We sell metal ornaments to gift shops and garden-room retailers, and we want to add a tabletop sculpture of three daisy-like flowers on stems.
Customers stand it on a table, a shelf or a sheltered porch, turn it to face the room and dust it now and then.

1. Volume: 120 a year, in small batches.
2. Price level: a middle-priced gift. Hand work is welcome where it shows, but not where it doesn't.
3. Character: it should look as if it was put together from workshop hardware that people recognise at a glance. Every copy must be alike, and supply must not depend on finding scrap.
4. Colour: coloured flowers; the rest reads as bare metal.
5. Flowers: each 125 to 160 mm across, with petals evenly spaced within 2°.
6. Heights: the centre of the tallest flower at least 500 mm above the table, and the three centres at least 60 mm apart in height.
7. View: a person standing in front looks down at about 45°. Each flower should face that line of sight within 45°.
8. Room for a duster: at least 30 mm between any two flowers, and between a flower and another flower's stem.
9. Space: within 320 mm wide, 320 mm deep and 700 mm high.
10. Mass: no more than 3 kg.
11. Stability: it stands freely, without fixing. A sideways push of 2 N at the very top, in any direction, must not tip it.
12. Handling: a finger pressing down with 10 N on the end of any petal must leave no lasting bend.
13. Safety: no sharp points or edges within reach.
14. Environment: indoor air and a sheltered, sometimes damp porch, without rust in the first two years.

**Design reasoning**

**What the loads ask for**

The sculpture carries little but itself, so two touches decide its strength. One is the 2 N push at the top, which tries to tip a tall, light object. The other is the 10 N finger on a petal, which works through a long lever on the petal, the stem and the stem's foot. The 3 kg limit stops me from answering the first with weight alone.

**Petals that are already hardware**

Petals cut from sheet would be easy to shape, but they would look like sheet. A cut nail has a broad head, a flat face and a taper, so a ring of them with the heads outward reads as a daisy and still as nails. Bought nails also come alike.

I take a 60 mm nail, 3 mm thick, widening from 3 to 7.2 mm below a 10.5 mm head. With its point 10.9 mm from the flower's axis, the flower is 142 mm across. A 50 mm nail would give 122 mm and a 70 mm one 162 mm, both outside the range. The nails must be unhardened and unplated: hardened ones can crack beside a weld, and zinc makes the weld porous. Their long corners come square and could cut a hand that dusts the petals, so the nails are tumbled until their edges are round to 0.5 mm.

A 10 N load on the head acts 51 mm from the toe of a 2.5 mm weld. The nail there is 3.7 × 3 mm with rounded corners and has a section modulus of 5.2 mm³, so the stress is 510 / 5.2 = 98 MPa. Across the nail's width the same load gives 80 MPa, so on a tilted flower a corner sees at most √(98² + 80²) = 127 MPa. Mild steel S235 yields at 235 MPa.

**Holding 13 nails in a ring**

Nails laid on a washer would each need a fixture for angle and radius. I use a turned centre with a drilled socket for every nail, so the piece is its own fixture. The sockets are 4.2 mm in diameter and 6 mm deep. The drill's cone centres the point, and the mouth holds the nail's rounded corners, which measure 4.19 mm across there. In the 4.6 mm socket that square corners need, they would have 0.4 mm of play. Only the turn of the broad face is set by eye.

The rim is 34 mm across. With 13 sockets that leaves 1.2 mm of steel between neighbouring floors; on a 30 mm rim it would be only 0.2 mm. The top and left flowers have 13 nails and the low one has 12, from the same turned blank. A dome 24 mm across and 12 mm high makes the daisy's eye.

**Three stems that keep out of each other's way**

The stems stand on a 43 mm circle, so their feet are 37 mm apart. If they rose straight up, each lower flower, 71 mm in radius, would have a taller stem standing among its petals. They have to spread. Straight, leaning stems would need slanted holes, and in a 15 mm thick ring a 10° lean moves the wire sideways by 2.6 mm. I keep every foot vertical and put the spread into gentle bends above it.

The flower centres come out at about 568, 434 and 346 mm above the table. A last bend of 20 mm radius behind each flower sets the way it faces. It turns the top flower 61° to the front, the left one 17° to the front right and the low one 14° to the right.

The wire is 5 mm bright drawn S355. The worst finger load is on the outermost petal of the left flower, about 160 mm sideways from its stem's foot. With the weight of flower and stem that is about 1.78 N·m on a section modulus of 12.3 mm³, or 145 MPa. The stem also sways about 20 mm outward, which lengthens the lever and brings about 2 N·m and 160 MPa. A 4 mm wire would start at about 280 MPa and sway at least 2.4 times as far, which takes it to about its yield. S355 doesn't owe its strength to cold drawing, so it keeps it beside the welds.

**A base that is heavy low down**

The base is a plain disc, 150 mm across and 10 mm thick, weighing 1.38 kg. On it lies a gear, 86 mm across and 15 mm thick, weighing 0.42 kg. The gear brings the workshop look to the foot and keeps the base welds inside its bore, away from its teeth. Salvaged gears can't be had alike, so it is cut from plate. It meshes with nothing, so blunt, straight-sided teeth will do.

The whole weighs 25 N, and its centre of mass lies about 7 mm off the axis. The disc bears on a radius of 74 mm, so at the 625 mm top it tips at 25 × 67 / 625 = 2.7 N. A 120 mm disc of the same plate would tip at about 1.6 N. A 180 mm disc would bring the mass to about 3.2 kg. Without the gear the limit would be about 2.2 N, which leaves little margin.

**Feet that place the gear**

Each stem stands 7 mm deep in a 5.1 mm hole in the disc and passes through a 5.3 mm notch in the gear's bore. The holes keep the stems upright for welding, and the three stems centre the gear. The notches are open to the 40 mm bore, so the torch reaches the wire from inside. The bending moment at the foot becomes a couple of about 130 N over the 15 mm height of the gear.

**Making 120 a year**

No die or mould pays at this number.

- **Disc and gear:** laser-cut from S235 plate. The disc is chamfered on the lathe and drilled in a jig. The gear's notches are cut with its bore; its tooth gaps have 2.5 mm root radii, and it is to be tumbled to break its edges, which the model still shows square.
- **Stems:** bent on a wire bender, which asks for arcs and straights only, with straight ends. The long bows spring back far, so they are rolled to a template.
- **Centres:** turned from S235 bar, then drilled in an indexing jig.
- **Bought:** 38 nails for each sculpture, 4,560 a year. They are tumbled in batches before assembly.

**Order of assembly**

1. Drive the nails into each centre, broad face forward. Tack opposite nails in turn, then weld round each one.
2. Stipple the dome with weld tacks.
3. Push each stem into the back of its flower, turn the flower to its place and weld round the wire.
4. Lay the gear on the disc and lower the three stems through the notches into their holes.
5. Turn each stem until its flower faces as intended, then weld down the notches and between them in the bore.
6. Dress off spatter and check that the disc stands flat.
7. Fill the seam under the gear's teeth, all round, and the gap behind each stem at the gear's top with a clear sealant that takes lacquer, and let it cure.
8. Colour the flowers and clear-lacquer the rest. Sealant, colour and lacquer all follow the welding, which would burn them.

**Check against the brief**

1. Volume: met; every process suits small batches.
2. Price level: not costed; the welding time and the bought parts must be priced before release. The 38 welded nails are most of the hand work, and they show.
3. Character and supply: met, with nails and a gear that are bought or cut alike.
4. Colour: met, with tinted flowers and clear-lacquered steel.
5. Flowers: size met, at 142 mm. Petal spacing is set by the drilling jig; weld distortion is to be tested.
6. Heights: met, at 568 mm, with steps of 134 and 88 mm.
7. View: met, with the worst flower about 34° off the line of sight. The final turn is set by eye.
8. Duster room: met, with more than 40 mm everywhere.
9. Space: met, at about 260 × 275 × 625 mm.
10. Mass: met, at 2.56 kg before weld metal.
11. Stability: met, at about 2.7 N in the weakest direction.
12. Finger load: met by calculation, at no more than 127 MPa in a nail, which yields at 235 MPa, and about 160 MPa in a stem, which yields at 355 MPa. The outer petal may dip 10 to 20 mm before it springs back, an estimate still to be tested.
13. Safety: not yet shown for the gear, whose edges are drawn square; their rounding has to be fixed in the model. The rest is met as drawn. Nail points are buried, the disc's edges are chamfered, and the nails' long corners, which could cut a hand if left square, are rounded to 0.5 mm. They, the tumbled gear and the dressed welds are still to be checked by hand.
14. Rust: still to be tested. The seam under the gear's teeth is not welded, and its faces are still bare after welding. Left open, it would hold damp and rust on a damp porch, so this seam, and the gap behind each stem at the gear's top, are filled with clear sealant before lacquering.

Some weak spots remain. The disc has no felt, because feet would narrow its stance, so it can mark a polished table when it is turned. That stays open: the disc needs a thin sheet that takes up no water, glued on out to the chamfer, which would keep the stance but isn't in the model yet. Before its weld tacks the dome is only 17% of the flower's width and looks small. The nails sit only 5.8 mm deep at the front, where the centre rounds off, so they rely on their welds.

design.py (build123d, millimetres) builds the pieces and their assembly, and ends with product, the parts list, where each made piece names the folder of its shop programs. Its other words: bodies: what moves as one, the first standing still; joins: how the copies of a body hold; order: each copy with the way it comes from, and how far; yearly: how many are made in a year; spec: the ratings, loads, sizes and flows of such a product.

FILE: design.py
"""Flower sculpture: three daisies of cut nails on wire stems, welded into a gear on a disc."""

from math import cos, hypot, radians, sin, tan

from build123d import *


# Base disc
DISC_D = 150
DISC_T = 10
DISC_CHAMFER = 0.8

# Gear: it meshes with nothing, and has blunt teeth with straight flanks
GEAR_D = 86
GEAR_T = 15
TEETH = 16
FIRST_GAP = 5  # degrees from +x
GAP_DEPTH = 10
GAP_ROOT_R = 2.5
FLANK_ANGLE = 10
BORE_D = 40
NOTCH_CIRCLE_D = 43  # the stems stand in notches of the bore
NOTCH_W = 5.3
NOTCH_ANGLES = REAR, FRONT_LEFT, FRONT_RIGHT = 90, 210, 330

# Stems. A row is one bend: straight before it, turn about the wire, angle, radius.
WIRE_D = 5  # pushed at a flower, the base tips before a stem yields
SEAT_D = 5.1  # holes in the disc and the centres that take the wire
FOOT_DEPTH = 7  # the feet stand in the disc, and centre the gear by its notches
FOOT_LENGTH = 27  # straight, up through disc and gear
TIP_LENGTH = 16  # straight, into the flower
TALL_BENDS = [(FOOT_LENGTH, 100, 11.5, 100), (200, -130, 14.5, 1100), (22, -80, 61, 20)]
MIDDLE_BENDS = [(FOOT_LENGTH, 135, 10, 100), (115, 75, 16.5, 850), (21, 110, 17, 20)]
SHORT_BENDS = [(FOOT_LENGTH, -109, 7, 100), (60, 35, 7.5, 300), (195, 75, 14, 20)]

# Petal: a cut nail with a broad head, unplated and unhardened so that it welds
NAIL_LENGTH = 60
NAIL_T = 3
POINT_W = 3
SHANK_W = 7.2
NECK_LENGTH, NECK_W, NECK_T = 3.5, 8.8, 4.2
HEAD_LENGTH, HEAD_W, HEAD_T = 3, 10.5, 5.6
HEAD_CORNER_R, HEAD_EDGE_R = 1.8, 0.6
NAIL_EDGE_R = 0.5  # tumbled, as square corners could cut a hand

# Flower centres; z = 0 is the nails' middle plane
# One turned blank, drilled for 13 or 12 nails, is the core of the heap of weld
# Its lumps are real weld, laid round each nail and stippled over the dome, and are not drawn
UPPER_PETALS, LOWER_PETALS = 13, 12  # top and left flowers, low flower
RIM_D = 34
DOME_R = 12
SKIRT_R = RIM_D / 2 - DOME_R
BLEND_R = 2
BACK = 3.5  # the flat back lies so far behind the nails
BACK_CHAMFER = 0.5
STEM_SOCKET_DEPTH = 7
# A nail is driven home, broad face forward: the drill's cone centres its point and the mouth holds its corners
NAIL_SOCKET_D, NAIL_SOCKET_DEPTH = 4.2, 6
DRILL_POINT = 118

# Turn of each flower about its stem
TOP_SPIN, LEFT_SPIN, LOW_SPIN = 23, 17, 14


def drill_cone(diameter):
    return diameter / 2 / tan(radians(DRILL_POINT / 2))


def blind_hole(diameter, depth):
    """Down from z = 0, ending in the drill's point."""
    with BuildPart() as hole:
        with BuildSketch(Plane.XZ):
            Polygon((0, 0), (0, -depth - drill_cone(diameter)), (diameter / 2, -depth), (diameter / 2, 0), align=None)
        revolve()
    return hole.part


def foot_hole(angle):
    """Its mouth on the disc, under the gear's notch at that angle."""
    return Pos(NOTCH_CIRCLE_D / 2 * cos(radians(angle)), NOTCH_CIRCLE_D / 2 * sin(radians(angle)), DISC_T)


def make_base_disc():
    with BuildPart() as disc:
        with BuildSketch():
            Circle(DISC_D / 2)
        extrude(amount=DISC_T)
        chamfer(disc.edges().filter_by(GeomType.CIRCLE), DISC_CHAMFER)
        with Locations(*[foot_hole(angle) for angle in NOTCH_ANGLES]):
            add(blind_hole(SEAT_D, FOOT_DEPTH), mode=Mode.SUBTRACT)
    return disc.part


def gear_outline():
    """The toothed rim, without the bore."""
    root_centre = Vector(GEAR_D / 2 - GAP_DEPTH + GAP_ROOT_R, 0)
    with BuildSketch() as gap:
        with BuildLine():
            root = CenterArc(root_centre, GAP_ROOT_R, 90 + FLANK_ANGLE, 180 - 2 * FLANK_ANGLE)
            upper = PolarLine(root @ 0, GAP_DEPTH, FLANK_ANGLE)
            lower = PolarLine(root @ 1, GAP_DEPTH, -FLANK_ANGLE)
            Line(upper @ 1, lower @ 1)
        make_face()
    with BuildSketch() as outline:
        Circle(GEAR_D / 2)
        with PolarLocations(0, TEETH, FIRST_GAP):
            add(gap.sketch, mode=Mode.SUBTRACT)
    return outline.sketch


def gear_bore():
    with BuildSketch() as bore:
        Circle(BORE_D / 2)
        with Locations(*[Rot(Z=angle) * Pos(BORE_D / 2, 0) for angle in NOTCH_ANGLES]):
            SlotCenterToCenter(NOTCH_CIRCLE_D - BORE_D, NOTCH_W)
    return bore.sketch


def make_gear():
    with BuildPart() as gear:
        with BuildSketch():
            add(gear_outline())
            add(gear_bore(), mode=Mode.SUBTRACT)
        extrude(amount=GEAR_T)
    return gear.part


def stem_path(bends):
    """The wire's centre line from its foot, and the frame at its tip (z along the wire)."""
    frame = Location()
    with BuildLine() as path:
        for straight, turn, angle, radius in bends:
            start = frame * Pos(Z=straight) * Rot(Z=turn)
            middle, end = (start * Pos(X=radius) * Rot(Y=a) * Pos(X=-radius) for a in (angle / 2, angle))
            Line(frame.position, start.position)
            ThreePointArc(start.position, middle.position, end.position)
            frame = end
        tip = frame * Pos(Z=TIP_LENGTH)
        Line(frame.position, tip.position)
    return path.wire(), tip


def make_stem(bends):
    path, _ = stem_path(bends)
    with BuildPart() as stem:
        with BuildSketch():
            Circle(WIRE_D / 2)
        sweep(path=path)
    return stem.part


def make_tall_stem():
    return make_stem(TALL_BENDS)


def make_middle_stem():
    return make_stem(MIDDLE_BENDS)


def make_short_stem():
    return make_stem(SHORT_BENDS)


def make_petal():
    """Along x from its blunt point; the shank keeps one thickness and tapers in width."""
    under_head = NAIL_LENGTH - HEAD_LENGTH
    sections = [(0, POINT_W, NAIL_T), (under_head - NECK_LENGTH, SHANK_W, NAIL_T), (under_head, NECK_W, NECK_T)]
    with BuildPart() as nail:
        with BuildSketch(Plane.YZ.offset(under_head)):
            RectangleRounded(HEAD_W, HEAD_T, HEAD_CORNER_R)
        extrude(amount=HEAD_LENGTH)
        fillet(nail.edges().group_by(Axis.X)[-1], HEAD_EDGE_R)
        fillet(nail.edges().group_by(Axis.X)[0], NAIL_EDGE_R)
        for x, width, thickness in sections:
            with BuildSketch(Plane.YZ.offset(x)):
                RectangleRounded(width, thickness, NAIL_EDGE_R)
        loft(ruled=True)
    return nail.part


def centre_face():
    """Radius and height, from the crown over dome, blend and skirt to the rim."""
    with BuildLine() as face:
        CenterArc((0, SKIRT_R), DOME_R, 90, -90)
        CenterArc((DOME_R, 0), SKIRT_R, 90, -90)
        fillet(face.vertices().sort_by(Axis.X)[1], BLEND_R)
    return face.wire()


def nail_sockets(petals):
    """Their mouths on the rim, z outward."""
    return [place * Rot(Y=90) for place in PolarLocations(RIM_D / 2, petals)]


STEM_SOCKET = Pos(Z=-BACK) * Rot(X=180)


def make_centre(petals):
    with BuildPart() as centre:
        with BuildSketch(Plane.XZ):
            with BuildLine():
                add(centre_face())
                Polyline((RIM_D / 2, 0), (RIM_D / 2, -BACK), (0, -BACK), (0, SKIRT_R + DOME_R))
            make_face()
        revolve()
        chamfer(centre.edges().sort_by(Axis.Z)[0], BACK_CHAMFER)
        with Locations(*nail_sockets(petals)):
            add(blind_hole(NAIL_SOCKET_D, NAIL_SOCKET_DEPTH), mode=Mode.SUBTRACT)
        with Locations(STEM_SOCKET):
            add(blind_hole(SEAT_D, STEM_SOCKET_DEPTH), mode=Mode.SUBTRACT)
    return centre.part


def make_upper_centre():
    return make_centre(UPPER_PETALS)


def make_lower_centre():
    return make_centre(LOWER_PETALS)


def stem_foot(angle):
    return foot_hole(angle) * Pos(Z=-FOOT_DEPTH)


def flower_place(angle, bends, spin):
    """The stem's tip reaches the floor of the socket."""
    return stem_foot(angle) * stem_path(bends)[1] * Pos(Z=BACK - STEM_SOCKET_DEPTH) * Rot(Z=spin)


def petal_places(flower, petals):
    """The corners of each point bear on the cone of its socket."""
    across = hypot(POINT_W - 2 * NAIL_EDGE_R, NAIL_T - 2 * NAIL_EDGE_R) + 2 * NAIL_EDGE_R
    depth = NAIL_SOCKET_DEPTH + drill_cone(NAIL_SOCKET_D - across)
    return [flower * place for place in PolarLocations(RIM_D / 2 - depth, petals)]


TOP = flower_place(REAR, TALL_BENDS, TOP_SPIN)
LEFT = flower_place(FRONT_LEFT, MIDDLE_BENDS, LEFT_SPIN)
LOW = flower_place(FRONT_RIGHT, SHORT_BENDS, LOW_SPIN)

if __name__ == "__main__":
    petal, upper_centre = make_petal(), make_upper_centre()
    assembly = Compound(children=[
        Location() * make_base_disc(),  # Base disc-1
        Pos(Z=DISC_T) * make_gear(),  # Gear-1
        stem_foot(REAR) * make_tall_stem(),  # Tall stem-1
        stem_foot(FRONT_LEFT) * make_middle_stem(),  # Middle stem-1
        stem_foot(FRONT_RIGHT) * make_short_stem(),  # Short stem-1
        TOP * upper_centre,  # Upper centre-1
        LEFT * upper_centre,  # Upper centre-2
        LOW * make_lower_centre(),  # Lower centre-1
        *[place * petal for place in petal_places(TOP, UPPER_PETALS)],  # Violet petal
        *[place * petal for place in petal_places(LEFT, UPPER_PETALS)],  # Plum petal
        *[place * petal for place in petal_places(LOW, LOWER_PETALS)],  # Plum petal
    ])

STEEL = "mild steel S235"
WIRE = "structural steel S355"  # bright drawn; it keeps its strength beside a weld
CUT_NAIL = {"bought": f"cut nail {NAIL_LENGTH} x {NAIL_T}, head {HEAD_W} x {HEAD_T}, unhardened", "material": STEEL, "grams": 8.4}
PETAL_LOAD = 10  # newtons, a finger on a nail's head
NUDGE = 3  # newtons sideways at the top flower, about where the base starts to tip
violet = [f"Violet petal-{n + 1}" for n in range(UPPER_PETALS)]
plum = [f"Plum petal-{n + 1}" for n in range(UPPER_PETALS + LOWER_PETALS)]
flowers = [
    ("top flower", TOP, "Upper centre-1", violet, "Tall stem-1"),
    ("left flower", LEFT, "Upper centre-2", plum[:UPPER_PETALS], "Middle stem-1"),
    ("low flower", LOW, "Lower centre-1", plum[UPPER_PETALS:], "Short stem-1"),
]

# All joins are TIG fillets of 2.5: all round each nail at its socket's mouth, round each stem behind its flower,
# and, once the stems have centred the gear, down its notches and between them in the bore; not drawn
joins = [["Gear-1", "Base disc-1", "weld"]]
order = [{"put": ["Base disc-1"]}, {"put": ["Gear-1"], "from": [0, 0, 1], "travel": GEAR_T}]
loads = [{"on": "Upper centre-1", "newtons": NUDGE, "way": [0, 1, 0]}]
for name, place, centre, nails, stem in flowers:
    back = list(-Plane(place).z_dir)
    seats = dict(zip(nails, petal_places(place, len(nails))))
    joins += [[piece, centre, "weld"] for piece in [*nails, stem]] + [[stem, "Gear-1", "weld"]]
    order += [
        {"group": name, "steps": [
            {"put": [centre]},
            *[{"put": [nail], "from": list(Plane(seat).x_dir), "travel": 2 * NAIL_SOCKET_DEPTH} for nail, seat in seats.items()],
            {"put": [stem], "from": back, "travel": 2 * STEM_SOCKET_DEPTH},
        ]},
        {"put": ["@" + name], "from": [0, 0, 1], "travel": FOOT_LENGTH},
    ]
    # The finger presses down on the head that stands farthest out
    heads = {nail: (seat * Pos(X=NAIL_LENGTH)).position for nail, seat in seats.items()}
    farthest = max(heads, key=lambda nail: hypot(heads[nail].X, heads[nail].Y))
    loads.append({"on": farthest, "newtons": PETAL_LOAD, "way": [0, 0, -1], "at": list(heads[farthest])})

product = {
    "name": "Nail flower sculpture",
    "yearly": 120,
    "pieces": {
        # After welding, the seam under the gear and the gaps behind the stems are sealed (not drawn);
        # then base and stems are clear-lacquered
        "Base disc": {"folder": "base_disc", "material": STEEL, "finish": "satin steel"},
        "Gear": {"folder": "gear", "material": STEEL, "finish": "satin steel"},
        "Tall stem": {"folder": "tall_stem", "material": WIRE, "finish": "bright steel"},
        "Middle stem": {"folder": "middle_stem", "material": WIRE, "finish": "bright steel"},
        "Short stem": {"folder": "short_stem", "material": WIRE, "finish": "bright steel"},
        "Upper centre": {"folder": "upper_centre", "material": STEEL, "finish": "#a8500f paint"},
        "Lower centre": {"folder": "lower_centre", "material": STEEL, "finish": "#a8500f paint"},
        "Violet petal": {**CUT_NAIL, "finish": "#b9a3c9 paint"},
        "Plum petal": {**CUT_NAIL, "finish": "#74404f paint"},
    },
    "bodies": {"sculpture": []},
    "joins": joins,
    "order": order,
    "spec": {"size": [260, 275, 625], "grams": 2500, "loads": loads},
}
